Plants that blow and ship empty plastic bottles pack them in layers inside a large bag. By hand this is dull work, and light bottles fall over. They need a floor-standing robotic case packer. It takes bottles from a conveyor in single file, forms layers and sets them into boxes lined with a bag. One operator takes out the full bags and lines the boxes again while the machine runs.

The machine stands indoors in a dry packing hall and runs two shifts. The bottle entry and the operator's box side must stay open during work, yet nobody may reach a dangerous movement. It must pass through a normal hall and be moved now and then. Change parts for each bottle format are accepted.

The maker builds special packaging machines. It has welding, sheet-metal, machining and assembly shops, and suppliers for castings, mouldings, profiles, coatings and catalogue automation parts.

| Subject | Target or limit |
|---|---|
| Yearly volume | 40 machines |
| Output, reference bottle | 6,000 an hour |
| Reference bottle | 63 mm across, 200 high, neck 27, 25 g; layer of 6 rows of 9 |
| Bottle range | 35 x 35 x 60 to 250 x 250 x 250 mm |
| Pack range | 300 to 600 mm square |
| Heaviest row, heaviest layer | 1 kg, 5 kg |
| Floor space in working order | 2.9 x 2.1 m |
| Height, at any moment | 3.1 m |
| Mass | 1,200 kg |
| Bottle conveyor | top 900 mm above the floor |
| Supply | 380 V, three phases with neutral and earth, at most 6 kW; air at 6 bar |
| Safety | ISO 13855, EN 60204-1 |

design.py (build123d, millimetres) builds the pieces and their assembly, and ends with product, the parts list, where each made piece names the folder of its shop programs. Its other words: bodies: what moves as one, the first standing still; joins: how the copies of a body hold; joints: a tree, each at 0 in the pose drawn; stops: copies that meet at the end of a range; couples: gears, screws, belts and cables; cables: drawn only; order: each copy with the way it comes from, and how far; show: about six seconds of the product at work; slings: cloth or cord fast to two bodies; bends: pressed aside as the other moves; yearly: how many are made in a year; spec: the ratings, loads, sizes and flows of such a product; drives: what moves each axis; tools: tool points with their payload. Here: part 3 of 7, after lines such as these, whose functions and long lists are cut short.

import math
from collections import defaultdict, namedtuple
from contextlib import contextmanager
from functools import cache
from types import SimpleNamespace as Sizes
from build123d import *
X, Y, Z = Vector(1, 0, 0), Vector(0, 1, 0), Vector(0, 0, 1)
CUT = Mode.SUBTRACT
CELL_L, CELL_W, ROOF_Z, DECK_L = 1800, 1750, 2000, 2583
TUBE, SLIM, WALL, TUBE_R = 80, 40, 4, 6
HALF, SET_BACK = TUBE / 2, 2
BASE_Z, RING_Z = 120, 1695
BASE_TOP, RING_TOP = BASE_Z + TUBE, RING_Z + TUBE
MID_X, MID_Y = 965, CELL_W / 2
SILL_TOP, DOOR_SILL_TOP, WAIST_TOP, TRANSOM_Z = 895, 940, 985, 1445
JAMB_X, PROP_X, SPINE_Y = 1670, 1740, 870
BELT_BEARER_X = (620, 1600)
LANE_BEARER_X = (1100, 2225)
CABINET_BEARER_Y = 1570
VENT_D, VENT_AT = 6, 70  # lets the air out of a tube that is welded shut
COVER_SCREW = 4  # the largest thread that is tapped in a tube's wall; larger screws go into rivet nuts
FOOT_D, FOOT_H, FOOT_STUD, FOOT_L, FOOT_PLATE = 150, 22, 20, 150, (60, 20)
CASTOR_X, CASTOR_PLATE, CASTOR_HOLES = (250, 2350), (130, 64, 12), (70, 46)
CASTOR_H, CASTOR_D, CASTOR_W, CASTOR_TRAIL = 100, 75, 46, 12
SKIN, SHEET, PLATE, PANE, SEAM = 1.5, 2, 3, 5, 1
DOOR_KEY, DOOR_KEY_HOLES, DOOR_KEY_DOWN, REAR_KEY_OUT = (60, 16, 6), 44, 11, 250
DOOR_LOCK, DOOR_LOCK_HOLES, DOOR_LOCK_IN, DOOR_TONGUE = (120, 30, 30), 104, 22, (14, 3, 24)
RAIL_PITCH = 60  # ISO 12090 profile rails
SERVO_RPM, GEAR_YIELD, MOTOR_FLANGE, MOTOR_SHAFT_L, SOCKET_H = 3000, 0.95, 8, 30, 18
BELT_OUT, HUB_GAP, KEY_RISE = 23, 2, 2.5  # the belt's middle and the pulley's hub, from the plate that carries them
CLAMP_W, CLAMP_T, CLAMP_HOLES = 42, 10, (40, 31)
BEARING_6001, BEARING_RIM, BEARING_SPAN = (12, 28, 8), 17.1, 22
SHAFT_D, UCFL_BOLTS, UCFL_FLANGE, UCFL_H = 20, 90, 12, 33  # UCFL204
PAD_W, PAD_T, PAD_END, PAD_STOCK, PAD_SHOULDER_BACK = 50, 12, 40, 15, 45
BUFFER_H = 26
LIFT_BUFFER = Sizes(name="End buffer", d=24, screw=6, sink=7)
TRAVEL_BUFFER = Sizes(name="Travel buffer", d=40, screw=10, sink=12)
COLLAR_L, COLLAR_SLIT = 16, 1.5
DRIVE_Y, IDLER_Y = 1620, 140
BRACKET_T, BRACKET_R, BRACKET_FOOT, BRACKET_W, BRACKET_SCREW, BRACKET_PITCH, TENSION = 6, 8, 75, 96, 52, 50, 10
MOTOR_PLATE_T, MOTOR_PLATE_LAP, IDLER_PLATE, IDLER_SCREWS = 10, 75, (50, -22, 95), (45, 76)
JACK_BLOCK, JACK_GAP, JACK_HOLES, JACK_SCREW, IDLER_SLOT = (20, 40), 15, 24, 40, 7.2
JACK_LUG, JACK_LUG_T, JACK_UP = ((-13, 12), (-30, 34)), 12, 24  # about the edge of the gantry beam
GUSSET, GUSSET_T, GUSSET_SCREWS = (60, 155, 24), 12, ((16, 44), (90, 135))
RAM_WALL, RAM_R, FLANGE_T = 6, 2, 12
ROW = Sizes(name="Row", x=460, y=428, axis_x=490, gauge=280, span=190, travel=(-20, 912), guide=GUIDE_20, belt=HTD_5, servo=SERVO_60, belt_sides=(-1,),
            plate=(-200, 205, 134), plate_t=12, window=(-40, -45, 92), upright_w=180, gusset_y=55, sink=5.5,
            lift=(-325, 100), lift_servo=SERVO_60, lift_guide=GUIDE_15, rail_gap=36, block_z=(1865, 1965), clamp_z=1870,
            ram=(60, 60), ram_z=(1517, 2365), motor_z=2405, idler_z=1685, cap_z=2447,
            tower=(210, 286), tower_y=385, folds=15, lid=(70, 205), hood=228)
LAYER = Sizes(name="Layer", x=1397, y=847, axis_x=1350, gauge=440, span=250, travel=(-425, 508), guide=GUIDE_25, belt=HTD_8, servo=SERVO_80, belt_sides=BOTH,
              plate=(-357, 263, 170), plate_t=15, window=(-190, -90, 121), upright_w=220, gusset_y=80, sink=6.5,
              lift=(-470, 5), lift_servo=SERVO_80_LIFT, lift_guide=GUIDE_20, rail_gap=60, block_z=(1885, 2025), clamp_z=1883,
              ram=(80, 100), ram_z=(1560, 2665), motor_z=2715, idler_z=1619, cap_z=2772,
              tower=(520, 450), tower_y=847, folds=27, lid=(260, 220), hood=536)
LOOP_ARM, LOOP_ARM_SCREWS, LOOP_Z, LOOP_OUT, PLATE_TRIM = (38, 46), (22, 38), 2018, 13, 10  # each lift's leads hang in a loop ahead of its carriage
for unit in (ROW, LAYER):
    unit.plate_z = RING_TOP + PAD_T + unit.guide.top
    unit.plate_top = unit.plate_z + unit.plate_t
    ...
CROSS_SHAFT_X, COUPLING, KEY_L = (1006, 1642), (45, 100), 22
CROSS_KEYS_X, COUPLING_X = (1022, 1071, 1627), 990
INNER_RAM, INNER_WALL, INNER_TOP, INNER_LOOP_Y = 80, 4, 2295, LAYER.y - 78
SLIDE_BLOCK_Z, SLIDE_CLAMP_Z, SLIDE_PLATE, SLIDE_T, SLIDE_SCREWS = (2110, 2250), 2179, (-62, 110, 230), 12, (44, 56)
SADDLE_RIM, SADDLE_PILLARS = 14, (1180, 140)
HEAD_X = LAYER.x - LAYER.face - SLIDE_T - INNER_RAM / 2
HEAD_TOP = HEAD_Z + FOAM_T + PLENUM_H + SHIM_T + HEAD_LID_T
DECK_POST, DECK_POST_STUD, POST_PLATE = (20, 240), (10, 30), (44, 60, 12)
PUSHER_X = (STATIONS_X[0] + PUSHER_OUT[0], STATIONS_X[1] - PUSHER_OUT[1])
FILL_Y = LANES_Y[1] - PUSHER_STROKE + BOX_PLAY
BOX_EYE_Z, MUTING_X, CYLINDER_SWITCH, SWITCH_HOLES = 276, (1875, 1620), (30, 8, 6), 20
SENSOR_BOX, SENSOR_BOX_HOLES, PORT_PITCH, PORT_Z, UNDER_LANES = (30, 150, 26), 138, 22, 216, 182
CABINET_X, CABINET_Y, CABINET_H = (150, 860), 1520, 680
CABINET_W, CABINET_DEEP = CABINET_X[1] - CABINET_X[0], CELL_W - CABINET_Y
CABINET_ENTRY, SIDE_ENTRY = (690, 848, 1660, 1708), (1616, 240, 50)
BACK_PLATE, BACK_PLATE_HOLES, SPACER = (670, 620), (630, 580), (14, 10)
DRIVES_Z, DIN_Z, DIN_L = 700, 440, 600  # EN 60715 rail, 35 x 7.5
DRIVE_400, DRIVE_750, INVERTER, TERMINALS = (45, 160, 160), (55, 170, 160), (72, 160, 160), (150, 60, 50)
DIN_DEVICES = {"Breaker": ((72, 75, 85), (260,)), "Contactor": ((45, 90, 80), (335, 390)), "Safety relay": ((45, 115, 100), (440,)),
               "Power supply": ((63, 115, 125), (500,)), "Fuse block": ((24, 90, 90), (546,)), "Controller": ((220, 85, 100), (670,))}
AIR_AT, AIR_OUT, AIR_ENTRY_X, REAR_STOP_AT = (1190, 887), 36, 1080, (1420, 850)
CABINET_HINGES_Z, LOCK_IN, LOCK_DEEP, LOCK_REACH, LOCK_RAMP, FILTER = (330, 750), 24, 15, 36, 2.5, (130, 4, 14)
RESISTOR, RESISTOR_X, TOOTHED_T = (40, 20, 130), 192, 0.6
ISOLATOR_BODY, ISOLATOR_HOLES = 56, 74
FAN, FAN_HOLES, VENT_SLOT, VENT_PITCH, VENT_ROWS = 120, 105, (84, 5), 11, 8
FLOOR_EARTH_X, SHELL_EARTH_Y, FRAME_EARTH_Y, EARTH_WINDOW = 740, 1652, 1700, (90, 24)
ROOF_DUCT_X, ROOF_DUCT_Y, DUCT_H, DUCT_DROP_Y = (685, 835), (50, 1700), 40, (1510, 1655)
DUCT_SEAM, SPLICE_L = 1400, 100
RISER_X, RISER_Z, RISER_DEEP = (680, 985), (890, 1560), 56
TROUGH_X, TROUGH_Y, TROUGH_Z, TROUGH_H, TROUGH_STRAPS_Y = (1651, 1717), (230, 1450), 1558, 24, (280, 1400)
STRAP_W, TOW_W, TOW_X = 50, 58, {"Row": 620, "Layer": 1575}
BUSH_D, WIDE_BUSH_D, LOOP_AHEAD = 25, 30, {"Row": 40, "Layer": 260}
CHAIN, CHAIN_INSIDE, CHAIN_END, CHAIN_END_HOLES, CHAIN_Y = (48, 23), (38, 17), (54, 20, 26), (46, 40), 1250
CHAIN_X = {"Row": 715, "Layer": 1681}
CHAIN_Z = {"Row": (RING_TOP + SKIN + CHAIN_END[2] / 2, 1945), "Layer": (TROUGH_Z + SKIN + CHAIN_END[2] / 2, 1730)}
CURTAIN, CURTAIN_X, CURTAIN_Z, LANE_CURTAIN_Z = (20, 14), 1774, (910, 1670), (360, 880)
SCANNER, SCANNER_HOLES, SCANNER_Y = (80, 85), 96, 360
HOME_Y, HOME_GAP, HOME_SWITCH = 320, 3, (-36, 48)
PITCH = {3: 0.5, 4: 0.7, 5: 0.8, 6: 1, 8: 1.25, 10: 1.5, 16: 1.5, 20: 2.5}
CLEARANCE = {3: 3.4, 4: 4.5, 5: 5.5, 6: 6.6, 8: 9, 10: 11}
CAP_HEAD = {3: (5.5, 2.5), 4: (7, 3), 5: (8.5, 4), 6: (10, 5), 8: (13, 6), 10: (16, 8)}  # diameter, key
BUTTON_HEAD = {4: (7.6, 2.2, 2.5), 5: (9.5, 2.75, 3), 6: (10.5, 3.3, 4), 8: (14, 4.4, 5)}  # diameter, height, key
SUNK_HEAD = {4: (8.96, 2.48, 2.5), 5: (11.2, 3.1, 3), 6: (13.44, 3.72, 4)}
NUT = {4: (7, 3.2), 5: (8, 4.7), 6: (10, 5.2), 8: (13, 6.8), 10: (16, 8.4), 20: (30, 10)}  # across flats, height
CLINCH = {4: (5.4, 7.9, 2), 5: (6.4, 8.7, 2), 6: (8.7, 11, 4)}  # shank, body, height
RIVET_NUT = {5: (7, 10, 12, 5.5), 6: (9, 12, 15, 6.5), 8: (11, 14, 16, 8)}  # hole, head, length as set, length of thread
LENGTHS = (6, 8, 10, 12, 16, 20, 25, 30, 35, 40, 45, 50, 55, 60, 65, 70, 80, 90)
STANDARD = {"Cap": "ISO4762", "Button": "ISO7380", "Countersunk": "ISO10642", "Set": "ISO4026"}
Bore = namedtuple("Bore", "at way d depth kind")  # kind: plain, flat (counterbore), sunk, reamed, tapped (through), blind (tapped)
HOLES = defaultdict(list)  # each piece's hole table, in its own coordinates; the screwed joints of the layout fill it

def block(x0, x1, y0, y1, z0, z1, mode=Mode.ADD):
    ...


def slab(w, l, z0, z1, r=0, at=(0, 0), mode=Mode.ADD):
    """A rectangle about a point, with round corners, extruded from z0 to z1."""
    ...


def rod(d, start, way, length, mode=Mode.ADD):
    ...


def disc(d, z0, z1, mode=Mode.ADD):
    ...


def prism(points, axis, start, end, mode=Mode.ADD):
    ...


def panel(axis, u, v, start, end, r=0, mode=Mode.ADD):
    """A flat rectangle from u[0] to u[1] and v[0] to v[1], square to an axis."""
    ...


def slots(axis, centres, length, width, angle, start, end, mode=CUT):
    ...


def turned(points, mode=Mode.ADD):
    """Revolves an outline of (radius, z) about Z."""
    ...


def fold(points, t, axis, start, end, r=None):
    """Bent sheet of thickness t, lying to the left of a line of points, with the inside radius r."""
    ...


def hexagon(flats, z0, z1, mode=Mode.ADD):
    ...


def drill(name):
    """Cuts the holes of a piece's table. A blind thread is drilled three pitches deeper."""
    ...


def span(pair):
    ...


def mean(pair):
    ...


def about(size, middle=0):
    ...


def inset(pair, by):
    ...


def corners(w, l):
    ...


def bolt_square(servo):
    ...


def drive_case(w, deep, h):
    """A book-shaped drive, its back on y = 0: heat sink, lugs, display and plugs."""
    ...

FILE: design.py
def din_device(name):
    """A stepped case that snaps over the rail's lips; the rail's seat is y = 0."""
    w, deep, h = DIN_DEVICES[name][0]
    block(*about(w), 3, 0.7 * deep, *about(h))
    block(*about(w), 3, deep, *about(0.55 * h))
    block(*about(w), 6.4, 7.5, *about(35.2), CUT)
    block(*about(w), 3, 6.4, *about(34), CUT)
    ways = max(int(w // 15), 2)
    for k in range(ways):
        for z in about(0.78 * h):
            block(*about(5, (k + 0.5) * w / ways - w / 2), 0.7 * deep - 5, 0.7 * deep, z - 2.5, z + 2.5, CUT)  # terminals


def grommet(d, bore, wall):
    """Its flange and its tapered lip take a wall whose face is z = 0."""
    lip, barb = d - bore / 2, d / 2 + min(1.5, d / 16)
    turned([(bore / 2, -wall - 3), (d / 2, -wall - 3), (barb, -wall - 1), (barb, -wall), (d / 2, -wall), (d / 2, 0), (lip, 0), (lip, 2), (bore / 2, 2)])


def duct(width, height, axis, start, end):
    fold([(0, height), (0, 0), (width, 0), (width, height)], SKIN, axis, start, end)


def chain_window(middle, start, end, more=0.0, mode=CUT):
    """The way of the leads out of an energy chain."""
    panel("Y", *[about(size + more, at) for size, at in zip(CHAIN_INSIDE, middle)], start, end, 3, mode)


def loop_arm(reach):
    """An angle with its foot at y = 0, whose shelf holds one end of a hanging loop."""
    fold([(-reach - LOOP_ARM[0] / 2, 0), (0, 0), (0, LOOP_ARM[1])], PLATE, "X", *about(LOOP_ARM[0]))


def curtain_bar(heights):
    block(*about(CURTAIN[0]), 0, CURTAIN[1], *about(span(heights)))
    block(*about(CURTAIN[0]), 0, 3, *about(span(heights) + 36))


@cache
def make_cabinet_shell():
    with BuildPart() as part:
        fold([(CABINET_DEEP, CABINET_H), (0, CABINET_H), (0, 0), (CABINET_DEEP, 0)], SHEET, "X", 0, CABINET_W)
        panel("Z", [x - CABINET_X[0] for x in CABINET_ENTRY[:2]], [y - CABINET_Y for y in CABINET_ENTRY[2:]], CABINET_H - SHEET, CABINET_H, 6, CUT)
        slab(*EARTH_WINDOW, 0, SHEET, 6, (FLOOR_EARTH_X - CABINET_X[0], FRAME_EARTH_Y - CABINET_Y), CUT)  # over the frame's earth screw
        drill("Cabinet shell")
    return part.part


@cache
def make_cabinet_left_wall():
    with BuildPart() as part:
        panel("X", (0, CABINET_DEEP), (0, CABINET_H), -PLATE, 0, 4)
    return part.part


@cache
def make_cabinet_right_wall():
    with BuildPart() as part:
        panel("X", (0, CABINET_DEEP), (0, CABINET_H), 0, PLATE, 4)
        drill("Cabinet right wall")
    return part.part


@cache
def make_mounting_plate():
    with BuildPart() as part:
        panel("Y", about(BACK_PLATE[0]), about(BACK_PLATE[1]), -PLATE, 0, 5)
        drill("Mounting plate")
    return part.part


@cache
def make_plate_spacer():
    with BuildPart() as part:
        disc(SPACER[0], 0, SPACER[1])
        disc(7, 0, SPACER[1], CUT)
    return part.part


@cache
def make_servo_drive_400():
    with BuildPart() as part:
        drive_case(*DRIVE_400)
        drill("Servo drive 400")
    return part.part


@cache
def make_servo_drive_750():
    with BuildPart() as part:
        drive_case(*DRIVE_750)
        drill("Servo drive 750")
    return part.part


@cache
def make_inverter():
    with BuildPart() as part:
        drive_case(*INVERTER)
        drill("Inverter")
    return part.part


@cache
def make_terminal_strip():
    with BuildPart() as part:
        w, deep, h = TERMINALS
        block(*about(w), 0, deep, *about(h))
        block(*about(w), 0, 4, *about(h + 28))
        for k in range(1, 12):
            block(*about(1, w * k / 12 - w / 2), deep - 6, deep, *about(h), CUT)
        drill("Terminal strip")
    return part.part


@cache
def make_braking_resistor():
    with BuildPart() as part:
        w, deep, h = RESISTOR
        block(*about(w), 0, deep, *about(h))
        block(*about(w), 0, 4, *about(h + 28))
        for k in range(-2, 3):
            block(*about(3, 7 * k), deep - 3, deep, *about(h), CUT)
        drill("Braking resistor")
    return part.part


@cache
def make_earth_lug():
    with BuildPart() as part:
        disc(10, 0, 1)
        block(0, 12, -3, 3, 0, 1)
        rod(6, (9, 0, 3.1), X, 10)
        drill("Earth lug")
    return part.part


@cache
def make_toothed_washer():
    with BuildPart() as part:
        disc(10, 0, TOOTHED_T)  # its teeth are drawn flat
        disc(5.3, 0, TOOTHED_T, CUT)
    return part.part


@cache
def make_device_rail():
    with BuildPart() as part:
        side = [(0, 13.5), (6.5, 13.5), (6.5, 17.5), (7.5, 17.5), (7.5, 12.5), (1, 12.5)]
        prism(side + [(y, -z) for y, z in side[::-1]], "X", *about(DIN_L))
        drill("Device rail")
    return part.part


@cache
def make_breaker():
    with BuildPart() as part:
        din_device("Breaker")
    return part.part


@cache
def make_contactor():
    with BuildPart() as part:
        din_device("Contactor")
    return part.part


@cache
def make_safety_relay():
    with BuildPart() as part:
        din_device("Safety relay")
    return part.part


@cache
def make_power_supply():
    with BuildPart() as part:
        din_device("Power supply")
    return part.part


@cache
def make_fuse_block():
    with BuildPart() as part:
        din_device("Fuse block")
    return part.part


@cache
def make_controller():
    with BuildPart() as part:
        din_device("Controller")
    return part.part


@cache
def make_isolator():
    with BuildPart() as part:
        slab(ISOLATOR_BODY, ISOLATOR_BODY, -60, 0, 4)
        slab(ISOLATOR_HOLES + 14, ISOLATOR_HOLES + 14, 0, 5, 5)
        disc(8.1, -20, 5, CUT)
        drill("Isolator")
    return part.part


@cache
def make_isolator_knob():
    with BuildPart() as part:
        disc(8, -19.9, 6)
        disc(48, 5.1, 16)
        slab(12, 50, 16, 34, 4)
    return part.part


@cache
def make_mains_gland():
    with BuildPart() as part:
        hexagon(30, 0, 22)
        disc(25, -10, 28)
        disc(14, -10, 28, CUT)
    return part.part


@cache
def make_gland_nut():
    with BuildPart() as part:
        hexagon(32, -6, 0)
        disc(25, -6, 0, CUT)
    return part.part


@cache
def make_cabinet_fan():
    with BuildPart() as part:
        slab(FAN, FAN, -25, 0, 6)
        disc(FAN - 5, -25, 0, CUT)
        disc(42, -25, -3)
        with Locations((0, 0, -23.5)):
            with PolarLocations(0, 2, angular_range=180):
                Box(FAN - 2, 5, 3)
        with Locations((0, 0, -12)):
            with PolarLocations(37, 7):
                Box(36, 20, 1.5, rotation=(40, 0, 0))
        drill("Cabinet fan")
    return part.part


@cache
def make_vent_filter():
    with BuildPart() as part:
        size, flange, high = FILTER
        slab(size, size, 0, flange, 6)
        slab(VENT_SLOT[0] + 10, size - 10, 0, high, 4)
        slab(VENT_SLOT[0] + 4, size - 16, 0, high - 3, mode=CUT)  # the mat in it is not drawn
        slots("Z", [(0, VENT_PITCH * (k - (VENT_ROWS - 1) / 2)) for k in range(VENT_ROWS)], *VENT_SLOT, 0, 0, high)
        drill("Vent filter")
    return part.part


@cache
def make_lock_housing():
    with BuildPart() as part:
        turned([(6.05, -14), (11, -14), (11, 0), (14, 0), (14, 3), (12, 5), (8.5, 5), (8.5, -4), (6.05, -4)])
    return part.part


@cache
def make_lock_insert():
    with BuildPart() as part:
        disc(12, -LOCK_DEEP, -3.9)
        disc(16, -3.9, -2)
        disc(16, -LOCK_DEEP, -14.1)
        slab(8, 8, -2, 4)
        slab(8, 8, -LOCK_DEEP - 2.8, -LOCK_DEEP)
        drill("Lock insert")
    return part.part


@cache
def make_lock_cam():
    with BuildPart() as part:
        panel("Z", (-10, LOCK_REACH), about(18), -LOCK_DEEP - PLATE, -LOCK_DEEP, 3)
        nose = [(9, -LOCK_DEEP), (9, -PANE - SKIN - LOCK_RAMP), (3, -PANE - SKIN)]  # its ramps draw the door on to its seal
        prism(nose + [(-y, z) for y, z in nose[::-1]], "X", LOCK_IN + 2, LOCK_REACH - 1)
        slab(8.1, 8.1, -LOCK_DEEP - PLATE, -LOCK_DEEP, mode=CUT)
    return part.part


@cache
def make_air_service_unit():
    with BuildPart() as part:
        block(-AIR_OUT, 4 - AIR_OUT, -60, 60, -22, 40)
        block(-AIR_OUT, 26, -40, 40, -25, 25)
        turned([(0, -130), (14, -130), (23, -115), (23, 25), (17, 25), (17, 80), (0, 80)])
        rod(28, (0, -40, 0), -Y, 22)
        rod(20.96, (0, -62, 0), Y, 16, CUT)  # G1/2, ISO 228
        drill("Air service unit")
    return part.part


@cache
def make_valve_bank():
    with BuildPart() as part:
        block(0, 25, -45, 45, -75, 75)
        for k in range(-2, 3):
            block(25, 55, -55, 45, *about(19, 22 * k))
        drill("Valve bank")
    return part.part


@cache
def make_roof_duct():
    with BuildPart() as part:
        duct(span(ROOF_DUCT_X), DUCT_H, "Y", ROOF_DUCT_Y[0], DUCT_SEAM)
        drill("Roof duct")
    return part.part


@cache
def make_roof_duct_outlet():
    with BuildPart() as part:
        duct(span(ROOF_DUCT_X), DUCT_H, "Y", DUCT_SEAM, ROOF_DUCT_Y[1])
        panel("Z", inset((0, span(ROOF_DUCT_X)), 10), DUCT_DROP_Y, 0, SKIN, 6, CUT)
        drill("Roof duct outlet")
    return part.part


@cache
def make_duct_splice():
    with BuildPart() as part:
        panel("Z", inset((0, span(ROOF_DUCT_X)), 5), about(SPLICE_L, DUCT_SEAM), -PLATE, 0, 5)
        drill("Duct splice")
    return part.part


@cache
def make_riser_duct():
    with BuildPart() as part:
        duct(span(RISER_X), RISER_DEEP, "Z", 0, span(RISER_Z))
        drill("Riser duct")
    return part.part


@cache
def make_carrier_trough():
    with BuildPart() as part:
        duct(span(TROUGH_X), TROUGH_H, "Y", *TROUGH_Y)
        drill("Carrier trough")
    return part.part


@cache
def make_trough_strap():
    with BuildPart() as part:
        panel("X", about(STRAP_W), (0, RING_TOP - 10 - TROUGH_Z), 0, PLATE, 3)
        drill("Trough strap")
    return part.part


@cache
def make_row_tow_arm():
    with BuildPart() as part:
        middle = CHAIN_X["Row"] - TOW_X["Row"], CHAIN_Z["Row"][1] - ROW.plate_top
        fold([(0, middle[1] + TOW_W / 2), (0, 0), (40, 0)], PLATE, "X", 0, middle[0] + TOW_W / 2)
        chain_window(middle, 0, PLATE, 4.4)
        drill("Row tow arm")
    return part.part


@cache
def make_layer_tow_arm():
    with BuildPart() as part:
        reach, drop = CHAIN_X["Layer"] - TOW_X["Layer"], CHAIN_Z["Layer"][1] - LAYER.plate_z
        panel("Y", (20, reach + TOW_W / 2), (LAYER.plate_t - 44, LAYER.plate_t), 0, PLATE, 2)
        panel("Y", about(TOW_W, reach), (drop - TOW_W / 2, LAYER.plate_t), 0, PLATE, 2)
        chain_window((reach, drop), 0, PLATE, 4.4)
        drill("Layer tow arm")
    return part.part


@cache
def make_chain_fixed_end():
    with BuildPart() as part:
        w, l, h = CHAIN_END
        block(*about(w), 0, l, *about(h))
        chain_window((0, 0), 0, l)
        for k in range(-2, 3):
            block(*about(4, 8 * k), l, l + 14, -h / 2, -CHAIN_INSIDE[1] / 2)  # comb for the cable ties
        drill("Chain fixed end")
    return part.part


@cache
def make_chain_moving_end():
    with BuildPart() as part:
        w, l, h = CHAIN_END
        block(*about(w), -l, 0, *about(h))
        panel("Y", about(w), about(2 * h), -4, 0, 4)
        chain_window((0, 0), 0, PLATE + 1, 4, Mode.ADD)  # lines the tow arm's window
        chain_window((0, 0), -l, PLATE + 1)
        for k in range(-2, 3):
            block(*about(4, 7 * k), PLATE, PLATE + 10, -CHAIN_INSIDE[1] / 2 - 2, -CHAIN_INSIDE[1] / 2)  # comb for the cable ties
        drill("Chain moving end")
    return part.part


@cache
def make_row_upright_loop_arm():
    with BuildPart() as part:
        loop_arm(ROW.y - ROW.upright_w / 2 - ROW.loop_y)
        drill("Row upright loop arm")
    return part.part


@cache
def make_row_ram_loop_arm():
    with BuildPart() as part:
        loop_arm(ROW.y - ROW.ram[1] / 2 - ROW.loop_y)
        drill("Row ram loop arm")
    return part.part


@cache
def make_layer_upright_loop_arm():
    with BuildPart() as part:
        loop_arm(LAYER.y - LAYER.upright_w / 2 - LAYER.loop_y)
        drill("Layer upright loop arm")
    return part.part


@cache
def make_layer_ram_loop_arm():
    with BuildPart() as part:
        loop_arm(LAYER.y - LAYER.ram[1] / 2 - LAYER.loop_y)
        drill("Layer ram loop arm")
    return part.part


@cache
def make_lead_grip():
    with BuildPart() as part:
        grommet(BUSH_D, 19, PLATE)  # the insert that grips each lead is not drawn
    return part.part


@cache
def make_panel_grommet():
    with BuildPart() as part:
        grommet(BUSH_D, 19, SKIN)
    return part.part


@cache
def make_tube_grommet():
    with BuildPart() as part:
        grommet(BUSH_D, 19, WALL)
    return part.part


@cache
def make_ram_grommet():
    with BuildPart() as part:
        grommet(BUSH_D, 19, RAM_WALL)
    return part.part


@cache
def make_plate_grommet():
    with BuildPart() as part:
        grommet(WIDE_BUSH_D, 24, PLATE)
    return part.part


@cache
def make_cabinet_grommet():
    with BuildPart() as part:
        grommet(SIDE_ENTRY[2], 44, PLATE)
    return part.part


@cache
def make_cable_entry_seal():
    with BuildPart() as part:
        across, along = CABINET_ENTRY[:2], CABINET_ENTRY[2:]
        panel("Z", across, along, -SHEET, 0, 6)
        for z in (-SHEET - 2, 0):
            panel("Z", inset(across, -3), inset(along, -3), z, z + 2, 9)
        panel("Z", inset(across, 2), inset(along, 2), -SHEET - 2, 0, 4, CUT)
        drill("Cable entry seal")
    return part.part


@cache
def make_light_curtain():
    with BuildPart() as part:
        curtain_bar(CURTAIN_Z)
        drill("Light curtain")
    return part.part


@cache
def make_lane_curtain():
    with BuildPart() as part:
        curtain_bar(LANE_CURTAIN_Z)
        drill("Lane curtain")
    return part.part


@cache
def make_floor_scanner():
    with BuildPart() as part:
        w, h = SCANNER
        slab(SLIM, SCANNER_HOLES + 14, -4, 0, 4)
        slab(w, w, -48, 0, 10)
        turned([(0, -48), (30, -48), (37, 8 - h), (37, -h), (0, -h)])
        drill("Floor scanner")
    return part.part


@cache
def make_door_switch():
    with BuildPart() as part:
        slab(*DOOR_LOCK[:2], 0, DOOR_LOCK[2], 3)
        block(*about(DOOR_TONGUE[0] + 6), *about(DOOR_LOCK[1]), *about(DOOR_TONGUE[1] + 3, DOOR_KEY_DOWN), CUT)  # the solenoid's bolt is not drawn
        drill("Door switch")
    return part.part


@cache
def make_door_tongue():
    with BuildPart() as part:
        slab(*DOOR_KEY[:2], 0, DOOR_KEY[2], 3)
        slab(*DOOR_TONGUE[:2], 0, DOOR_TONGUE[2])
        rod(6, (0, -DOOR_TONGUE[1], DOOR_TONGUE[2] - 7), Y, 2 * DOOR_TONGUE[1], CUT)
        drill("Door tongue")
    return part.part


@cache
def make_home_switch():
    with BuildPart() as part:
        panel("Z", about(18), HOME_SWITCH, 0, 10, 2)
        drill("Home switch")
    return part.part


@cache
def make_box_eye():
    with BuildPart() as part:
        slab(12, 32, -20, 0, 2)
        disc(8, -30, 2)
        drill("Box eye")
    return part.part


@cache
def make_muting_eye():
    with BuildPart() as part:
        slab(12, 32, -20, 0, 2)
        disc(8, -30, 2)
        drill("Muting eye")
    return part.part


@cache
def make_cylinder_switch():
    with BuildPart() as part:
        slab(*CYLINDER_SWITCH[:2], 0, CYLINDER_SWITCH[2], 1)
        drill("Cylinder switch")
    return part.part


@cache
def make_sensor_box():
    with BuildPart() as part:
        slab(*SENSOR_BOX[:2], 0, SENSOR_BOX[2], 4)
        drill("Sensor box")
    return part.part


@cache
def make_roller_driver():
    with BuildPart() as part:
        block(-55, 55, 0, 3, -25, 25)
        panel("Y", about(84), about(56), 0, 70, 8)
        drill("Roller driver")
    return part.part


# =============================== Screws and nuts ===============================

def rivet_nut(d):
    """Its countersunk head is flush at z = 0."""
    body, head, length, threaded = RIVET_NUT[d]
    neck = d / 2 + 0.3
    turned([(d / 2, -length), (body / 2, -length), (body / 2, (body - head) / 2), (head / 2, 0), (neck, 0), (neck, threaded - length), (d / 2, threaded - length)])


@cache
def make_rivet_nut_m5():
    with BuildPart() as part:
        rivet_nut(5)
    return part.part


@cache
def make_rivet_nut_m6():
    with BuildPart() as part:
        rivet_nut(6)
    return part.part


@cache
def make_rivet_nut_m8():
    with BuildPart() as part:
        rivet_nut(8)
    return part.part

@cache
def make_screw(kind, d, length):
    """To ISO 4762, 7380, 10642 or 4026; the shank points to -z."""
    r, tip = d / 2, min(0.12 * d, 0.6)
    shank = [(0, -length), (r - tip, -length), (r, tip - length)]
    with BuildPart() as part:
        if kind == "Cap":
            head, key = CAP_HEAD[d]
            turned(shank + [(r, 0), (head / 2, 0), (head / 2, 0.9 * d), (head / 2 - 0.08 * d, d), (0, d)])
            hexagon(key, 0.45 * d, d, CUT)
        elif kind == "Button":
            head, h, key = BUTTON_HEAD[d]
            turned(shank + [(r, 0), (head / 2, 0), (head / 2, 0.15 * h), (0.42 * head, 0.55 * h), (0.25 * head, h), (0, h)])
            hexagon(key, 0.4 * h, h, CUT)
        elif kind == "Countersunk":
            head, h, key = SUNK_HEAD[d]
            turned(shank + [(r, -h), (head / 2, 0), (0, 0)])
            hexagon(key, -0.7 * h, 0, CUT)
        else:
            turned(shank + [(r, 0), (0, 0)])
            hexagon(r, -r, 0, CUT)
    return part.part


@cache
def make_clinch_nut(d):
    shank, body, height = CLINCH[d]
    with BuildPart() as part:
        disc(shank, -0.9, 0)
        disc(body, 0, height)
        disc(d, -0.9, height, CUT)
    return part.part


@cache
def make_nut(d):
    """To ISO 4032."""
    with BuildPart() as part:
        hexagon(NUT[d][0], 0, NUT[d][1])
        disc(d, 0, NUT[d][1], CUT)
    return part.part


# =============================== Placing and fastening ===============================

FRAME, OVER_THE_BOX = "frame", {"after": {"layer travel": FILL_Y - LAYER.y}}  # only there does the controller give the layer lift its whole stroke
PLACES, PLACE_OF, BODY_OF = defaultdict(list), {}, {}
JOINS, JOINTS, STOPS, COUPLES, DRIVES, SLINGS, BENDS, CABLES = [], [], [], [], [], [], [], []
STEPS = [[]]  # the order of assembly; a group that is built on the bench opens a list of its own
STEP_OF, PREPARED, HARDWARE, LOCK_OF = {}, {}, {}, {}
SOCKETS = {}  # where each electric or air part takes its lead: body, point, way out


def at(origin, z=Z, x=None):
    return Location(Plane(origin=origin, x_dir=(X if abs(z.X) < 0.5 else Y) if x is None else x, z_dir=z))


def spot(place, x=0, y=0, z=0):
    return (place * Pos(x, y, z)).position


def heading(place, way):
    return spot(place, *way) - place.position


def numbers(vector):
    return [round(v, 4) + 0.0 for v in vector]


def put(name, place, body=FRAME):
    PLACES[name].append(place)
    copy = f"{name}-{len(PLACES[name])}"
    PLACE_OF[copy], BODY_OF[copy] = place, body
    return copy


def step(copies, way, travel=300):
    """way: the side that the copies come from, or a list of straight moves from their place outward."""
    STEPS[-1].append({"put": list(copies), **({"path": [numbers(move) for move in way]} if isinstance(way, list) else {"from": numbers(way), "travel": travel})})
    STEP_OF.update(dict.fromkeys(copies, (STEPS[-1], STEPS[-1][-1])))


def fit(name, place, way, body=FRAME, travel=300, **joined):
    """Places a copy as the next step of the order, and lists its joins: weld=[copies], glue=[copies] and so on."""
    copy = put(name, place, body)
    step([copy], way, travel)
    JOINS.extend([copy, other, kind] for kind, others in joined.items() for other in others)
    return copy


def wind(name, place, body=FRAME):
    copy = put(name, place, body)
    STEPS[-1].append({"put": [copy], "in_place": "wound"})
    return copy


@contextmanager
def bench(group, way, travel=600):
    STEPS.append([])
    yield
    steps = STEPS.pop()
    STEPS[-1].append({"group": group, "steps": steps})
    step(["@" + group], way, travel)


def hole(copy, point, way, d, depth, kind="plain"):
    """Enters a hole in the table of that copy's piece, unless another copy has brought it already."""
    back = PLACE_OF[copy].inverse()
    mouth, way = spot(back, *point), heading(back, way)
    table = HOLES[copy.rpartition("-")[0]]
    if not any(h.d == d and (Vector(h.at) + Vector(h.way) * h.depth / 2 - mouth - way * depth / 2).length < 0.01 for h in table):
        table.append(Bore(tuple(numbers(mouth)), tuple(numbers(way)), d, round(depth, 2), kind))


def hardware(kind, d, length):
    name = f"{kind} screw M{d}x{length}"
    HARDWARE[name] = {"bought": f"{STANDARD[kind]} M{d}x{length}"}
    return name


def press_in(name, place, way, sheet, join="press"):
    """Presses a small part into a sheet on the bench, before that sheet is fitted."""
    if sheet not in PREPARED:
        steps, entry = STEP_OF[sheet]
        group, PREPARED[sheet] = sheet.lower().replace("-", " "), [{"put": [sheet]}]
        steps.insert(steps.index(entry), {"group": group, "steps": PREPARED[sheet]})
        entry["put"] = ["@" + group]
    copy = put(name, place, BODY_OF[sheet])
    PREPARED[sheet].append({"put": [copy], "from": numbers(way), "travel": 15})
    JOINS.append([copy, sheet, join])  # a clinch nut's knurl and undercut, into which the sheet flows, are not drawn


def set_rivet_nuts(d, points, way, tube_copy):
    """In a tube's wall, once the frame is welded and coated."""
    body, head, length, _ = RIVET_NUT[d]
    for point in points:
        hole(tube_copy, point, way, head, (head - body) / 2, "sunk")
        hole(tube_copy, point, way, body, WALL)
    nuts, (steps, entry) = [put(f"Rivet nut M{d}", at(point, -way)) for point in points], STEP_OF[tube_copy]
    steps.insert(max(steps.index(entry) + 1, frame.coated), {"put": nuts, "from": numbers(-way), "travel": length + 5})
    JOINS.extend([nut, tube_copy, "crimp"] for nut in nuts)  # the collar that folds out behind the wall is not drawn


def screws(kind, d, points, way, stack, into=None, wall=None, sunk=0, length=None, reach=0, clinched=False, brought=None, bare=False):
    """Screws from points along way, through a stack of (copy, thickness), into a wall that is tapped through or has clinch or rivet nuts, a blind thread, or else nuts.
    On gantries, heads, rollers and drives they are set with a removable thread locker, which also seals those in the vacuum head's lid.
    None in the stack stands for a piece that has its own hole or slot. With a reach, they go in one by one from so far off;
    brought is the move that takes them out of a narrow place; bare taps a tube's wall where a rivet nut would break an earth path."""
    points = [Vector(p) for p in points]
    grip = sum(t for _, t in stack) - sunk
    riveted = wall == WALL and d > COVER_SCREW and not bare
    if riveted:
        length = min(n for n in LENGTHS if n >= grip + RIVET_NUT[d][2])
        set_rivet_nuts(d, [p + way * (grip + sunk) for p in points], way, into)
    elif clinched:
        length = min(n for n in LENGTHS if n >= grip + wall + CLINCH[d][2])
        HARDWARE[f"Clinch nut M{d}"] = {"bought": f"CLINCH M{d}"}
    elif length is None and into and wall and wall > d:
        length = max(n for n in LENGTHS if n <= grip + min(wall, 2.3 * d))
        length = length if length >= grip + 0.9 * min(wall, 1.2 * d) else min(n for n in LENGTHS if n >= grip + wall)
    elif length is None:
        length = min(n for n in LENGTHS if n >= grip + (wall + 0.5 if wall else 1.5 * d if into else NUT[d][1] + 0.8))
    body = BODY_OF[into or stack[-1][0]]
    for point in points:
        if sunk:
            hole(stack[0][0], point, way, CAP_HEAD[d][0] + 1, sunk, "flat")
        if kind == "Countersunk":
            hole(stack[0][0], point, way, SUNK_HEAD[d][0], SUNK_HEAD[d][1], "sunk")
        for copy, thickness in stack:
            if copy:
                hole(copy, point, way, CLEARANCE[d], thickness)
            point = point + way * thickness
        if clinched:
            hole(into, point, way, CLINCH[d][0], wall)
            press_in(f"Clinch nut M{d}", at(point + way * wall, way), way, into)
        elif into and not riveted:
            hole(into, point, way, d, wall or math.ceil(length - grip + 1.5 * PITCH[d]), "tapped" if wall else "blind")
    copies = [put(hardware(kind, d, length), at(p + way * sunk, -way), body) for p in points]
    travel = length + sunk + 2 + reach
    for together in [[copy] for copy in copies] if reach or brought else [copies]:
        step(together, [-way * travel, brought] if brought else -way, travel)
    if not into:
        HARDWARE[f"Nut M{d}"] = {"bought": f"ISO4032 M{d}"}
        step([put(f"Nut M{d}", at(p + way * grip, way), body) for p in points], [way * (length - grip + 2), brought] if brought else way, 10)


def set_screw(hub, place, z, shaft, outside, d=5, length=6):
    """Through a hub on to its shaft, along the hub's y."""
    way = heading(place, Y)
    hole(hub, spot(place, 0, outside / 2, z), -way, d, (outside - shaft) / 2 + 1, "tapped")
    step([put(hardware("Set", d, length), at(spot(place, 0, shaft / 2 + length, z), way), BODY_OF[hub])], way, 14)


def fit_cylinder_switch(seat, cylinder):
    out = heading(seat, Z)
    switch = fit("Cylinder switch", seat, out, BODY_OF[cylinder], 30)
    screws("Cap", 3, [spot(seat, x, 0, CYLINDER_SWITCH[2]) for x in about(SWITCH_HOLES)], -out, [(switch, CYLINDER_SWITCH[2])], cylinder)


def earth_lug(stud, way, body=FRAME):
    """A lug on a toothed washer, on a spot that is masked from the coat. Gives their stack."""
    fit("Toothed washer", stud, way, body)
    return [(fit("Earth lug", stud * Pos(Z=TOOTHED_T), way, body), 1), (None, TOOTHED_T)]


def joint(name, kind, on, point, axis, limits=None, **more):
    """Each moving body bears its joint's name."""
    JOINTS.append({"name": name, "type": kind, "on": on, "moves": name, "at": numbers(point), "axis": numbers(axis), **({"range": list(limits)} if limits else {}), **more})


def inward(y):
    return Y if y < MID_Y else -Y


# =============================== The machine, in its order of assembly ===============================

def member(name, start, axis, way, welded_to, vent, depth=HALF):
    copy = fit(name, Pos(start), way, weld=welded_to)
    hole(copy, Vector(start) + axis * VENT_AT + vent * depth, -vent, VENT_D, WALL)
    return copy


def build_frame():
    f = Sizes()
    low, high, waist = BASE_Z + HALF, RING_Z + HALF, WAIST_TOP - HALF
    near, far, face_near, face_far = HALF, CELL_W - HALF, SLIM / 2, CELL_W - SLIM / 2
    f.base = [fit("Front base beam", Pos(SET_BACK, near, low), Z)]
    f.left_base = member("Left base beam", (HALF, TUBE, low), Y, Z, f.base, -Z)
    f.base.append(fit("Rear base beam", Pos(SET_BACK, far, low), Z, weld=[f.left_base]))
    f.deck_end = member("Deck end beam", (DECK_L - HALF, TUBE, low), Y, Z, f.base, -Z)
    f.lane = [member("Lane bearer", (x, TUBE, low), Y, Z, f.base, -Z) for x in (*LANE_BEARER_X, PROP_X)]
    f.pusher = [member("Pusher bearer", (PUSHER_X[0], TUBE, low), Y, Z, f.base, -Z),
                fit("Pusher bearer", at((PUSHER_X[1], CELL_W - TUBE, low), Z, -X), Z, weld=f.base)]
    f.cabinet = member("Cabinet bearer", (TUBE, CABINET_BEARER_Y, low), X, Z, [f.left_base, f.pusher[1]], -Z)
    feet, castors = [], []
    for beam, y in zip(f.base, (near, far)):
        for x in (HALF, DECK_L - HALF):
            feet.append(Vector(x, y, BASE_Z - FOOT_PLATE[1]))
            hole(fit("Foot plate", Pos(x, y, BASE_Z), -Z, travel=50, weld=[beam]), (x, y, BASE_Z), -Z, FOOT_STUD, FOOT_PLATE[1], "tapped")
            hole(beam, (x, y, BASE_Z), Z, FOOT_STUD + 2, WALL)
        seat = Vector(DECK_L - HALF, y, BASE_TOP - WALL)
        hole(fit("Post plate", Pos(seat), X, travel=80, weld=[beam]), seat, -Z, DECK_POST_STUD[0], POST_PLATE[2], "tapped")
        castors += [fit("Castor plate", Pos(x, y, BASE_Z), -Z, travel=50, weld=[beam]) for x in CASTOR_X]
    f.posts = [member("Closed end post", (HALF, near, BASE_TOP), Z, Z, f.base[:1], X),
               fit("Closed end post", at((HALF, far, RING_Z), -Z), Z, weld=f.base[1:]),
               member("Front deck end post", (CELL_L - HALF, near, BASE_TOP), Z, Z, f.base[:1], -X),
               member("Rear deck end post", (CELL_L - HALF, far, BASE_TOP), Z, Z, f.base[1:], -X)]
    f.middle = [member("Front middle post", (MID_X, face_near, BASE_TOP), Z, Z, f.base[:1], X),
                member("Rear middle post", (MID_X, face_far, BASE_TOP), Z, Z, f.base[1:], X)]
    f.sill = member("Infeed sill", (TUBE, face_near, SILL_TOP - HALF), X, -Y, [f.posts[0], f.middle[0]], -Z)
    f.door_sill = member("Door sill", (MID_X + HALF, face_near, DOOR_SILL_TOP - HALF), X, -Y, [f.posts[2], f.middle[0]], -Z)
    f.rear_girts = [member("Rear left girt", (TUBE, face_far, waist), X, Y, [f.posts[1], f.middle[1]], -Z),
                    member("Rear right girt", (MID_X + HALF, face_far, waist), X, Y, [f.posts[3], f.middle[1]], -Z)]
    f.transom = member("Transom", (MID_X + HALF, face_far, TRANSOM_Z + HALF), X, Y, [f.posts[3], f.middle[1]], -Z)
    f.left_girt = member("Left girt", (SLIM / 2, TUBE, waist), Y, -X, f.posts[:2], -Z)
    f.upright = member("Deck upright", (PROP_X, SPINE_Y, BASE_TOP), Z, Z, f.lane[2:], -X, SLIM / 2)
    right_girt = fit("Right girt", Pos(PROP_X, SPINE_Y - SLIM / 2, waist), Z, weld=[f.upright, f.posts[3]])
    f.spine = member("Spine", (SLIM, SPINE_Y, waist), X, Z, [f.left_girt, right_girt], -Z)
    f.bearers = [member("Collator bearer", (x, SPINE_Y + SLIM / 2, waist), Y, Z, [f.spine, girt], -Z) for x, girt in zip(BELT_BEARER_X, f.rear_girts)]
    f.jambs = [member("Front jamb", (JAMB_X, face_near, DOOR_SILL_TOP), Z, -Y, [f.door_sill], Y, SLIM / 2),
               member("Rear jamb", (JAMB_X, face_far, WAIST_TOP), Z, Y, [f.rear_girts[1], f.transom], -Y, SLIM / 2)]
    f.top = [fit("Front top beam", Pos(SET_BACK, near, high), Z, weld=[f.posts[0], f.posts[2], f.middle[0], f.jambs[0]]),
             fit("Rear top beam", Pos(SET_BACK, far, high), Z, weld=[f.posts[1], f.posts[3], f.middle[1]])]
    f.left_top, f.middle_top, f.right_top = [member(name + " top beam", (x, TUBE, high), Y, Z, f.top, -Z) for name, x in (("Left", HALF), ("Middle", MID_X), ("Right", CELL_L - HALF))]
    for unit in (ROW, LAYER):
        unit.rails_x, unit.rail_y = about(unit.gauge, unit.axis_x), unit.y + mean(unit.travel)
        unit.beams = [member("Gantry beam", (x, TUBE, high), Y, Z, f.top, -Z) for x in unit.rails_x]
        unit.pads = [fit(unit.name + " rail pad", at((x, unit.rail_y, RING_TOP), Z, Y), Z, weld=[beam]) for x, beam in zip(unit.rails_x, unit.beams)]
        unit.lugs = [fit("Jack lug", at((x + side * HALF, IDLER_Y + BRACKET_W / 2 + JACK_GAP + JACK_LUG_T / 2, RING_TOP), Z, X * side), Z, weld=[beam])
                     for side, x, beam in zip(unit.belt_sides, unit.rails_x, unit.beams)]
    f.coated = len(STEPS[0])
    for k, seat in enumerate(feet):
        with bench(f"foot {k + 1}", -Z, 60):
            fit("Levelling foot", Pos(seat.X, seat.Y, 0), Z)
            fit("Foot lock nut", at(seat, -Z), Z)
    for plate in castors:
        seat = PLACE_OF[plate] * Pos(Z=-CASTOR_PLATE[2])
        fork = put("Castor fork", seat)
        step([fork, put("Castor wheel", at(spot(seat, CASTOR_TRAIL, 0, CASTOR_D / 2 - CASTOR_H), Y))], -inward(seat.position.Y))
        screws("Button", 6, [spot(seat, x, y, -4) for x, y in corners(*CASTOR_HOLES)], Z, [(fork, 4)], plate, CASTOR_PLATE[2], length=12)
    for beam, y in zip(f.base, (near, far)):
        fit("Tube plug", at((DECK_L, y, low), X), X, press=[beam])
    return f


def lay_guide(guide, rail, place, length, seat, wall, blocks_at, body):
    """A rail on its seat, the blocks run on from its end, and a buffer at each end. On a pad the rail lies against the milled shoulder."""
    count, down = int((length - 20) // RAIL_PITCH) + 1, heading(place, -Z)
    copy = fit(rail, place, -down, BODY_OF[seat])
    stop = TRAVEL_BUFFER if wall == PAD_T else LIFT_BUFFER

    def short_of_beam(grip):
        return max(n for n in LENGTHS if n < grip + wall) if wall == PAD_T else None

    screws("Cap", guide.screw, [spot(place, RAIL_PITCH * (k - (count - 1) / 2), 0, guide.h) for k in range(count)], down, [(copy, guide.h)], seat, wall, guide.sink,
           short_of_beam(guide.h - guide.sink))
    blocks = [fit(f"Rail block {guide.size}", place * Pos(X=x), heading(place, X), body, length) for x in blocks_at]
    ends = about(length + stop.d)
    buffers = [fit(stop.name, place * Pos(X=x), -down, BODY_OF[seat]) for x in ends]
    for buffer, x in zip(buffers, ends):
        screws("Cap", stop.screw, [spot(place, x, 0, BUFFER_H)], down, [(buffer, BUFFER_H)], seat, wall, stop.sink, short_of_beam(BUFFER_H - stop.sink))
    return blocks, buffers


def bolt_to_blocks(guide, blocks, plate, thickness, sunk=0):
    length = max(n for n in LENGTHS if n <= thickness - sunk + guide.deep - 0.5)
    for copy in blocks:
        place = PLACE_OF[copy]
        screws("Cap", guide.screw, [spot(place, x, y, guide.top + thickness) for x, y in corners(*guide.holes)], heading(place, -Z), [(plate, thickness)], copy, guide.deep, sunk, length)


def end_stops(name, limits, blocks, buffers):
    STOPS.extend({"joint": name, "at": limit, "between": [block, buffer]} for limit, block, buffer in zip(limits, blocks, buffers))


def fit_servo(unit, axis, face, plate, thickness, motor_turn=0):
    """Gearbox and motor behind a plate whose pulley side is face. Gives the gearbox's output shaft."""
    servo, name, on = unit.lift_servo if axis == "lift" else unit.servo, f"{unit.name} {axis}", BODY_OF[plate]
    key, out, seat = name.lower(), heading(face, Z), face * Pos(Z=-thickness)
    pulley, rotor = key + " pulley", key + " rotor"
    flange = seat * Pos(Z=-servo.gear_l) * Rot(Z=motor_turn)
    with bench(key + " servo", [out * -60, Z * 400]):
        case, output, sun = put(f"Gearbox {servo.name}", seat, on), put(f"Gearbox output {servo.name}", seat, pulley), put(f"Gearbox input {servo.name}", seat, rotor)
        step([case, output, sun], Z)
        motor = [put(name + " motor", flange, on), put(name + " rotor", flange, rotor)]
        step(motor, -out, 50)
        screws("Cap", servo.screw, [spot(flange, x, y, -MOTOR_FLANGE) for x, y in bolt_square(servo)], out, [(motor[0], MOTOR_FLANGE)], case)
        hub, across = 0.3 * servo.size, heading(seat, -Y)
        slit = spot(seat, round(mean((servo.shaft / 2, hub))), 0, 5 + COLLAR_L / 2 - servo.gear_l)
        hole(case, slit - across * servo.size / 2, across, 9, servo.size / 2)
        screws("Cap", 4, [slit - across * hub], across, [(sun, hub)], sun, hub, hub - 5, 12, reach=servo.size / 2)
        JOINS.append([sun, motor[1], "clamp"])
    screws("Cap", servo.screw, [spot(face, x, y) for x, y in bolt_square(servo)], -out, [(plate, thickness)], case, reach=2)
    joint(pulley, "hinge", on, face.position, out)
    joint(rotor, "hinge", on, flange.position, out)
    COUPLES.append({"follows": rotor, "drive": pulley, "ratio": servo.ratio, "between": [sun, output], "unit": True})
    force = round(servo.torque * servo.ratio * GEAR_YIELD / unit.belt.r * 1000)
    DRIVES.append({"joint": key, "by": motor, "rated": force, "peak": round(servo.overload * force), "brake": axis == "lift",
                   "speed": round(SERVO_RPM / 60 / servo.ratio * unit.belt.teeth * unit.belt.pitch)})
    SOCKETS[key] = on, spot(flange, 0, -servo.size / 2 - SOCKET_H, 40 - servo.motor_l - (axis == "lift") * servo.brake_l), heading(flange, -Y)
    return output


def fit_pulley(unit, face, body):
    pulley = fit("Drive pulley " + unit.belt.name, face, heading(face, Z), body, 130)
    set_screw(pulley, face, HUB_GAP + 4, unit.servo.out, unit.belt.hub)
    return pulley


def fit_idler(unit, face, plate, thickness, name):
    on, out, (low, high) = BODY_OF[plate], heading(face, Z), about(BEARING_SPAN, BELT_OUT)
    with bench(name, out, 60):
        wheel = fit("Idler pulley " + unit.belt.name, face, out, name)
        for z, way in ((low, -out), (high - BEARING_6001[2], out)):
            rings = [put("Bearing inner ring", face * Pos(Z=z), on), put("Bearing outer ring", face * Pos(Z=z), name)]
            step(rings, way, 40)
            JOINS.append([rings[1], wheel, "press"])
            if z == low:
                fit("Idler spacer", face * Pos(Z=low + BEARING_6001[2]), out, on, 40)
        fit("Idler sleeve", face, -out, on, 60)
    fit("Washer M8", face * Pos(Z=high), out, on, 30)
    if thickness == BRACKET_T:
        screws("Cap", 8, [spot(face, z=high + 1.6)], -out, [(None, high + 1.6), (plate, thickness)])
    else:
        screws("Cap", 8, [spot(face, z=high + 1.6)], -out, [(None, high + 1.6)], plate, thickness, length=45)
    joint(name, "hinge", on, spot(face, z=BELT_OUT), out)
    return wheel


def clamp_belt(unit, face, side, along, plate, thickness, anchored=False):
    """Clamps the run at face's +y or -y (side) to a plate, a whole number of teeth from the drive pulley."""
    belt, body = unit.belt, BODY_OF[plate]
    up = heading(face, Y) * -side
    seat = at(spot(face, round(along / belt.pitch) * belt.pitch, side * belt.outside, BELT_OUT), up, heading(face, X))
    stack, rise = [], unit.face - belt.outside
    if anchored:
        stack.append((fit(unit.name + " belt anchor", seat * Pos(Z=-rise), heading(face, Z), body, 60), rise))
    clamp = fit("Belt clamp " + belt.name, seat, [up * 8, heading(face, Z) * 60], body)
    screws("Cap", 5, [spot(seat, x, y, CLAMP_T + 2) for x, y in corners(*CLAMP_HOLES)], -up, [(clamp, CLAMP_T + 2)] + stack, plate, thickness)
    return clamp


def fit_jack(place, seat, wall):
    """A tension block, whose screw pushes along its -x."""
    out = heading(place, Z)
    copy = fit("Tension block", place, out, BODY_OF[seat])
    screws("Countersunk", 5, [spot(place, JACK_BLOCK[0] / 2, y) for y in about(JACK_HOLES)], -out, [(copy, MOTOR_PLATE_T)], seat, wall, clinched=wall == PLATE)
    screws("Set", 5, [spot(place, JACK_SCREW - JACK_GAP, 0, -MOTOR_PLATE_T / 2)], heading(place, -X), [(None, TENSION / 2)], copy, JACK_BLOCK[0], length=JACK_SCREW)


def build_gantry(unit):
    name, key, (ram_w, ram_l) = unit.name, unit.name.lower(), unit.ram
    travel, lift = key + " travel", key + " lift"
    runners = [lay_guide(unit.guide, name + " travel rail", at((x, unit.rail_y, RING_TOP + PAD_T), Z, Y), unit.rail_l, pad, PAD_T, about(unit.span, unit.y - unit.rail_y), travel)
               for x, pad in zip(unit.rails_x, unit.pads)]
    joint(travel, "slide", FRAME, (unit.axis_x, unit.y, unit.plate_z), Y, unit.travel)
    joint(lift, "slide", travel, (unit.x + unit.face, unit.y, mean(unit.block_z)), Z, unit.lift, **(OVER_THE_BOX if unit is LAYER else {}))
    end_stops(travel, unit.travel, *runners[0])
    with bench(key + " unit", Z, 700):
        with bench(key + " ram", Z):
            unit.ram_copy = ram = fit(name + " ram", Pos(unit.x, unit.y, unit.ram_z[0]), Z, lift)
            if unit is ROW:
                unit.flange = fit("Row flange", Pos(unit.x, unit.y, unit.ram_z[0] - FLANGE_T), -Z, lift, weld=[ram])
            PREPARED[ram] = STEPS[-1]  # the grommets go in after the weld
        rail_z = mean(unit.block_z) - mean(unit.lift)
        guides = [lay_guide(unit.lift_guide, name + " lift rail", at((unit.x + ram_w / 2, y, rail_z), X, Z), unit.lift_rail_l, ram, RAM_WALL, [z - rail_z for z in unit.block_z], travel)
                  for y in about(unit.rail_gap, unit.y)]
        end_stops(lift, unit.lift[::-1], *guides[0])
        inner_blocks = lay_inner_guides(ram) if unit is LAYER else []
        belt_y = unit.y + ram_l / 2 + MOTOR_PLATE_T
        top, foot = at((unit.x, belt_y, unit.motor_z), Y, -Z), at((unit.x, belt_y, unit.idler_z), Y, Z)
        idler_plate = fit("Idler plate", foot, Y, lift)
        screws("Button", 6, [spot(foot, x) for x in IDLER_SCREWS], -Y, [(None, MOTOR_PLATE_T)], ram, RAM_WALL)
        # A jack screw tensions the belt, and carries its pull on the idler plate.
        fit_jack(foot * Pos(X=IDLER_PLATE[2] + JACK_GAP), ram, RAM_WALL)
        idler = fit_idler(unit, foot, idler_plate, MOTOR_PLATE_T, lift + " idler")
        with bench(key + " carriage", Z, 1000):
            unit.carriage = plate = fit(name + " carriage", Pos(unit.x, unit.y, unit.plate_z), Z, travel)
            front, back = unit.x + unit.face, unit.x + unit.face + unit.plate_t
            unit.upright = upright = fit(name + " upright", at((front, unit.y, unit.plate_top), X, Y), Z, travel)
            screws("Cap", 6, [(mean((front, back)), y, unit.plate_z) for y in (unit.y - unit.upright_w / 2 + 12, *about(50, unit.y))], Z, [(plate, unit.plate_t)], upright)
            for y in about(2 * unit.gusset_y, unit.y):
                gusset = fit("Gusset", at((back, y, unit.plate_top), -Y), Z, travel)
                screws("Cap", 6, [(back + x, y, unit.plate_z) for x in GUSSET_SCREWS[0]], Z, [(plate, unit.plate_t)], gusset, sunk=unit.plate_t - 10)
                screws("Cap", 6, [(front, y, unit.plate_top + z) for z in GUSSET_SCREWS[1]], X, [(upright, unit.plate_t)], gusset, sunk=unit.plate_t - 10)
            unit.pillars = [fit("Saddle pillar", Pos(SADDLE_PILLARS[0], y, unit.plate_top), Z, travel) for y in about(2 * SADDLE_PILLARS[1], unit.y) if unit is LAYER]
            for pillar in unit.pillars:
                screws("Cap", 6, [spot(PLACE_OF[pillar], z=-unit.plate_t)], Z, [(plate, unit.plate_t)], pillar, sunk=unit.sink)
        bolt_to_blocks(unit.lift_guide, guides[0][0] + guides[1][0], upright, unit.plate_t)
        motor_plate = fit(name + " motor plate", top, Y, lift)
        below = unit.motor_z - unit.ram_z[1] + MOTOR_PLATE_LAP / 2
        screws("Button", 6, [spot(top, below + x, y) for x, y in corners(MOTOR_PLATE_LAP - 25, ram_w - 36)], -Y, [(motor_plate, MOTOR_PLATE_T)], ram, RAM_WALL)
        unit.motor_plate = motor_plate
        fit_servo(unit, "lift", top, motor_plate, MOTOR_PLATE_T, 90)
        pulley = fit_pulley(unit, top, lift + " pulley")
        belt = wind(name + " lift belt", top, lift)
        clamp = clamp_belt(unit, top, -1, unit.motor_z - unit.clamp_z, upright, unit.plate_t, anchored=True)
        turn = round(math.degrees(1 / unit.belt.r), 4)  # of the pulley, for each millimetre
        COUPLES.append({"follows": lift + " pulley", "drive": lift, "ratio": turn, "between": [pulley, clamp], "belt": belt})
        COUPLES.append({"follows": lift + " idler", "drive": lift + " pulley", "ratio": 1, "between": [idler, pulley], "belt": belt})
        if unit is LAYER:
            clamp = build_inner_ram(inner_blocks, top)
            COUPLES.append({"follows": "layer telescope", "drive": lift + " pulley", "ratio": 1 / turn, "between": [clamp, pulley], "belt": belt})
    bolt_to_blocks(unit.guide, runners[0][0] + runners[1][0], plate, unit.plate_t, unit.sink)
    build_travel_drive(unit, turn)


def lay_inner_guides(ram):
    unit, body, face = LAYER, "layer telescope", LAYER.x - LAYER.face
    rail_z = mean(SLIDE_BLOCK_Z) + mean(unit.lift)
    guides = [lay_guide(unit.lift_guide, "Layer lift rail", at((unit.x - unit.ram[0] / 2, y, rail_z), -X, Z), unit.lift_rail_l, ram, RAM_WALL, [z - rail_z for z in SLIDE_BLOCK_Z], body)
              for y in about(unit.rail_gap, unit.y)]
    joint(body, "slide", "layer lift", (face, unit.y, mean(SLIDE_BLOCK_Z)), Z, unit.lift)
    end_stops(body, unit.lift, *guides[0])
    return guides[0][0] + guides[1][0]


def build_inner_ram(blocks, top):
    """The lift belt's other run carries the inner ram, so that the head goes twice as far as the outer ram: 950."""
    unit, body, face = LAYER, "layer telescope", LAYER.x - LAYER.face
    plate = fit("Slide plate", at((face - SLIDE_T, unit.y, mean(SLIDE_BLOCK_Z)), X, Y), -X, body, 100)
    bolt_to_blocks(unit.lift_guide, blocks, plate, SLIDE_T, ROW.sink)
    with bench("inner ram", -Z, 850):
        inner = fit("Inner ram", Pos(HEAD_X, unit.y, HEAD_TOP + FLANGE_T), Z, body)
        unit.flange = fit("Tool plate", Pos(HEAD_X, unit.y, HEAD_TOP), -Z, body, weld=[inner])
        PREPARED[inner] = STEPS[-1]  # its cable bush goes in after welding
    points = [Vector(face - SLIDE_T - INNER_WALL, unit.y + y, mean(SLIDE_BLOCK_Z) + z) for y, z in corners(*SLIDE_SCREWS)]
    screws("Cap", 8, points, X, [(inner, INNER_WALL)], plate, SLIDE_T, reach=INNER_RAM)
    for point in points:
        hole(inner, point - X * (INNER_RAM - INNER_WALL), X, 16, INNER_WALL)  # lets the screw and its key in
    return clamp_belt(unit, top, 1, unit.motor_z - SLIDE_CLAMP_Z, plate, SLIDE_T, anchored=True)


def stand_bracket(name, beam, x, y, side):
    """On the beam at x, with its outer face at the beam's -x or +x edge (side)."""
    place = at((x + side * HALF, y, RING_TOP), Z, X * -side)
    copy = fit(name, place, [Z * 45, X * side * 30, Z * 200])
    points = [spot(place, BRACKET_SCREW, v, BRACKET_T) for v in about(BRACKET_PITCH)]
    if "idler" in name:
        step([put("Washer M8", Pos(p)) for p in points], Z, 30)
        screws("Cap", 8, [p + Z * 1.6 for p in points], -Z, [(None, BRACKET_T + 1.6)], beam, WALL)
    else:
        screws("Cap", 8, points, -Z, [(copy, BRACKET_T)], beam, WALL)
    return copy


def build_travel_drive(unit, turn):
    travel, z = unit.name.lower() + " travel", RING_TOP + unit.pulley_up
    body, sides = travel + " pulley", list(zip(unit.belt_sides, unit.rails_x, unit.beams))
    faces = [at((x + side * HALF, DRIVE_Y, z), X * side, -Y) for side, x, _ in sides]
    if unit is ROW:
        bracket = stand_bracket("Row gearbox bracket", unit.beams[0], unit.rails_x[0], DRIVE_Y, -1)
        fit_servo(unit, "travel", faces[0], bracket, BRACKET_T, 180)
        pulleys = [fit_pulley(unit, faces[0], body)]
    else:
        rings = []
        for side, x, beam in sides:
            bracket = stand_bracket("Shaft bracket", beam, x, DRIVE_Y, side)
            seat = at((x + side * (HALF - BRACKET_T), DRIVE_Y, z), X * -side, Z)
            rings.append((fit_flange_bearing(seat, bracket, BRACKET_T, body, Y * 250), seat))
        shaft = fit("Cross shaft", at((CROSS_SHAFT_X[0], DRIVE_Y, z), X, -Y), X, body, 900)
        for ring, seat in rings:
            set_screw(ring, seat, UCFL_H - 5, SHAFT_D, 28.2, 6)
        for x in CROSS_KEYS_X:
            fit("Key", at((x, DRIVE_Y - SHAFT_D / 2 - KEY_RISE, z), -Y), -Y, body, 40)
        pulleys = [fit_pulley(unit, face, body) for face in faces]
        middle = at((COUPLING_X, DRIVE_Y, z), X, -Y)
        bracket = stand_bracket("Layer gearbox bracket", frame.middle_top, MID_X, DRIVE_Y, -1)
        coupling = fit("Shaft coupling", middle, -X, body, 150)
        fit_servo(unit, "travel", at((MID_X - HALF + BRACKET_T, DRIVE_Y, z), X, -Y), bracket, BRACKET_T)
        for along in about(COUPLING[1] - 32):
            set_screw(coupling, middle * Rot(Z=180), along, SHAFT_D, COUPLING[0], 6, 10)
    for k, ((side, x, beam), face, pulley) in enumerate(zip(sides, faces, pulleys)):
        bracket = stand_bracket(unit.name + " idler bracket", beam, x, IDLER_Y, side)
        # A jack screw on the bracket's edge, 26 from the belt's middle, sets the tension and carries it.
        jack = Vector(x + side * (HALF - BRACKET_T / 2), IDLER_Y + BRACKET_W / 2 + JACK_SCREW, RING_TOP + JACK_UP)
        screws("Set", 6, [jack], -Y, [(None, JACK_SCREW - JACK_GAP - JACK_LUG_T)], unit.lugs[k], JACK_LUG_T, length=JACK_SCREW)
        name = f"{travel} idler {k + 1}"
        idler = fit_idler(unit, face * Pos(X=DRIVE_Y - IDLER_Y), bracket, BRACKET_T, name)
        belt = wind(unit.name + " travel belt", face)
        clamp = clamp_belt(unit, face, side, DRIVE_Y - unit.y, unit.carriage, unit.plate_t)
        COUPLES.append({"follows": body, "drive": travel, "ratio": turn if unit is LAYER else -turn, "between": [pulley, clamp], "belt": belt})
        COUPLES.append({"follows": name, "drive": body, "between": [idler, pulley], "belt": belt})


def fit_flange_bearing(seat, plate, thickness, body, brought=None):
    out = heading(seat, Z)
    housing, ring = put("Flange bearing", seat), put("Flange bearing ring", seat, body)
    step([housing, ring], out, 60)
    bolts = [spot(seat, x, 0, UCFL_FLANGE) for x in about(UCFL_BOLTS)]
    screws("Cap", 10, bolts, -out, [(housing, UCFL_FLANGE), (plate, thickness)], brought=brought)
    return ring
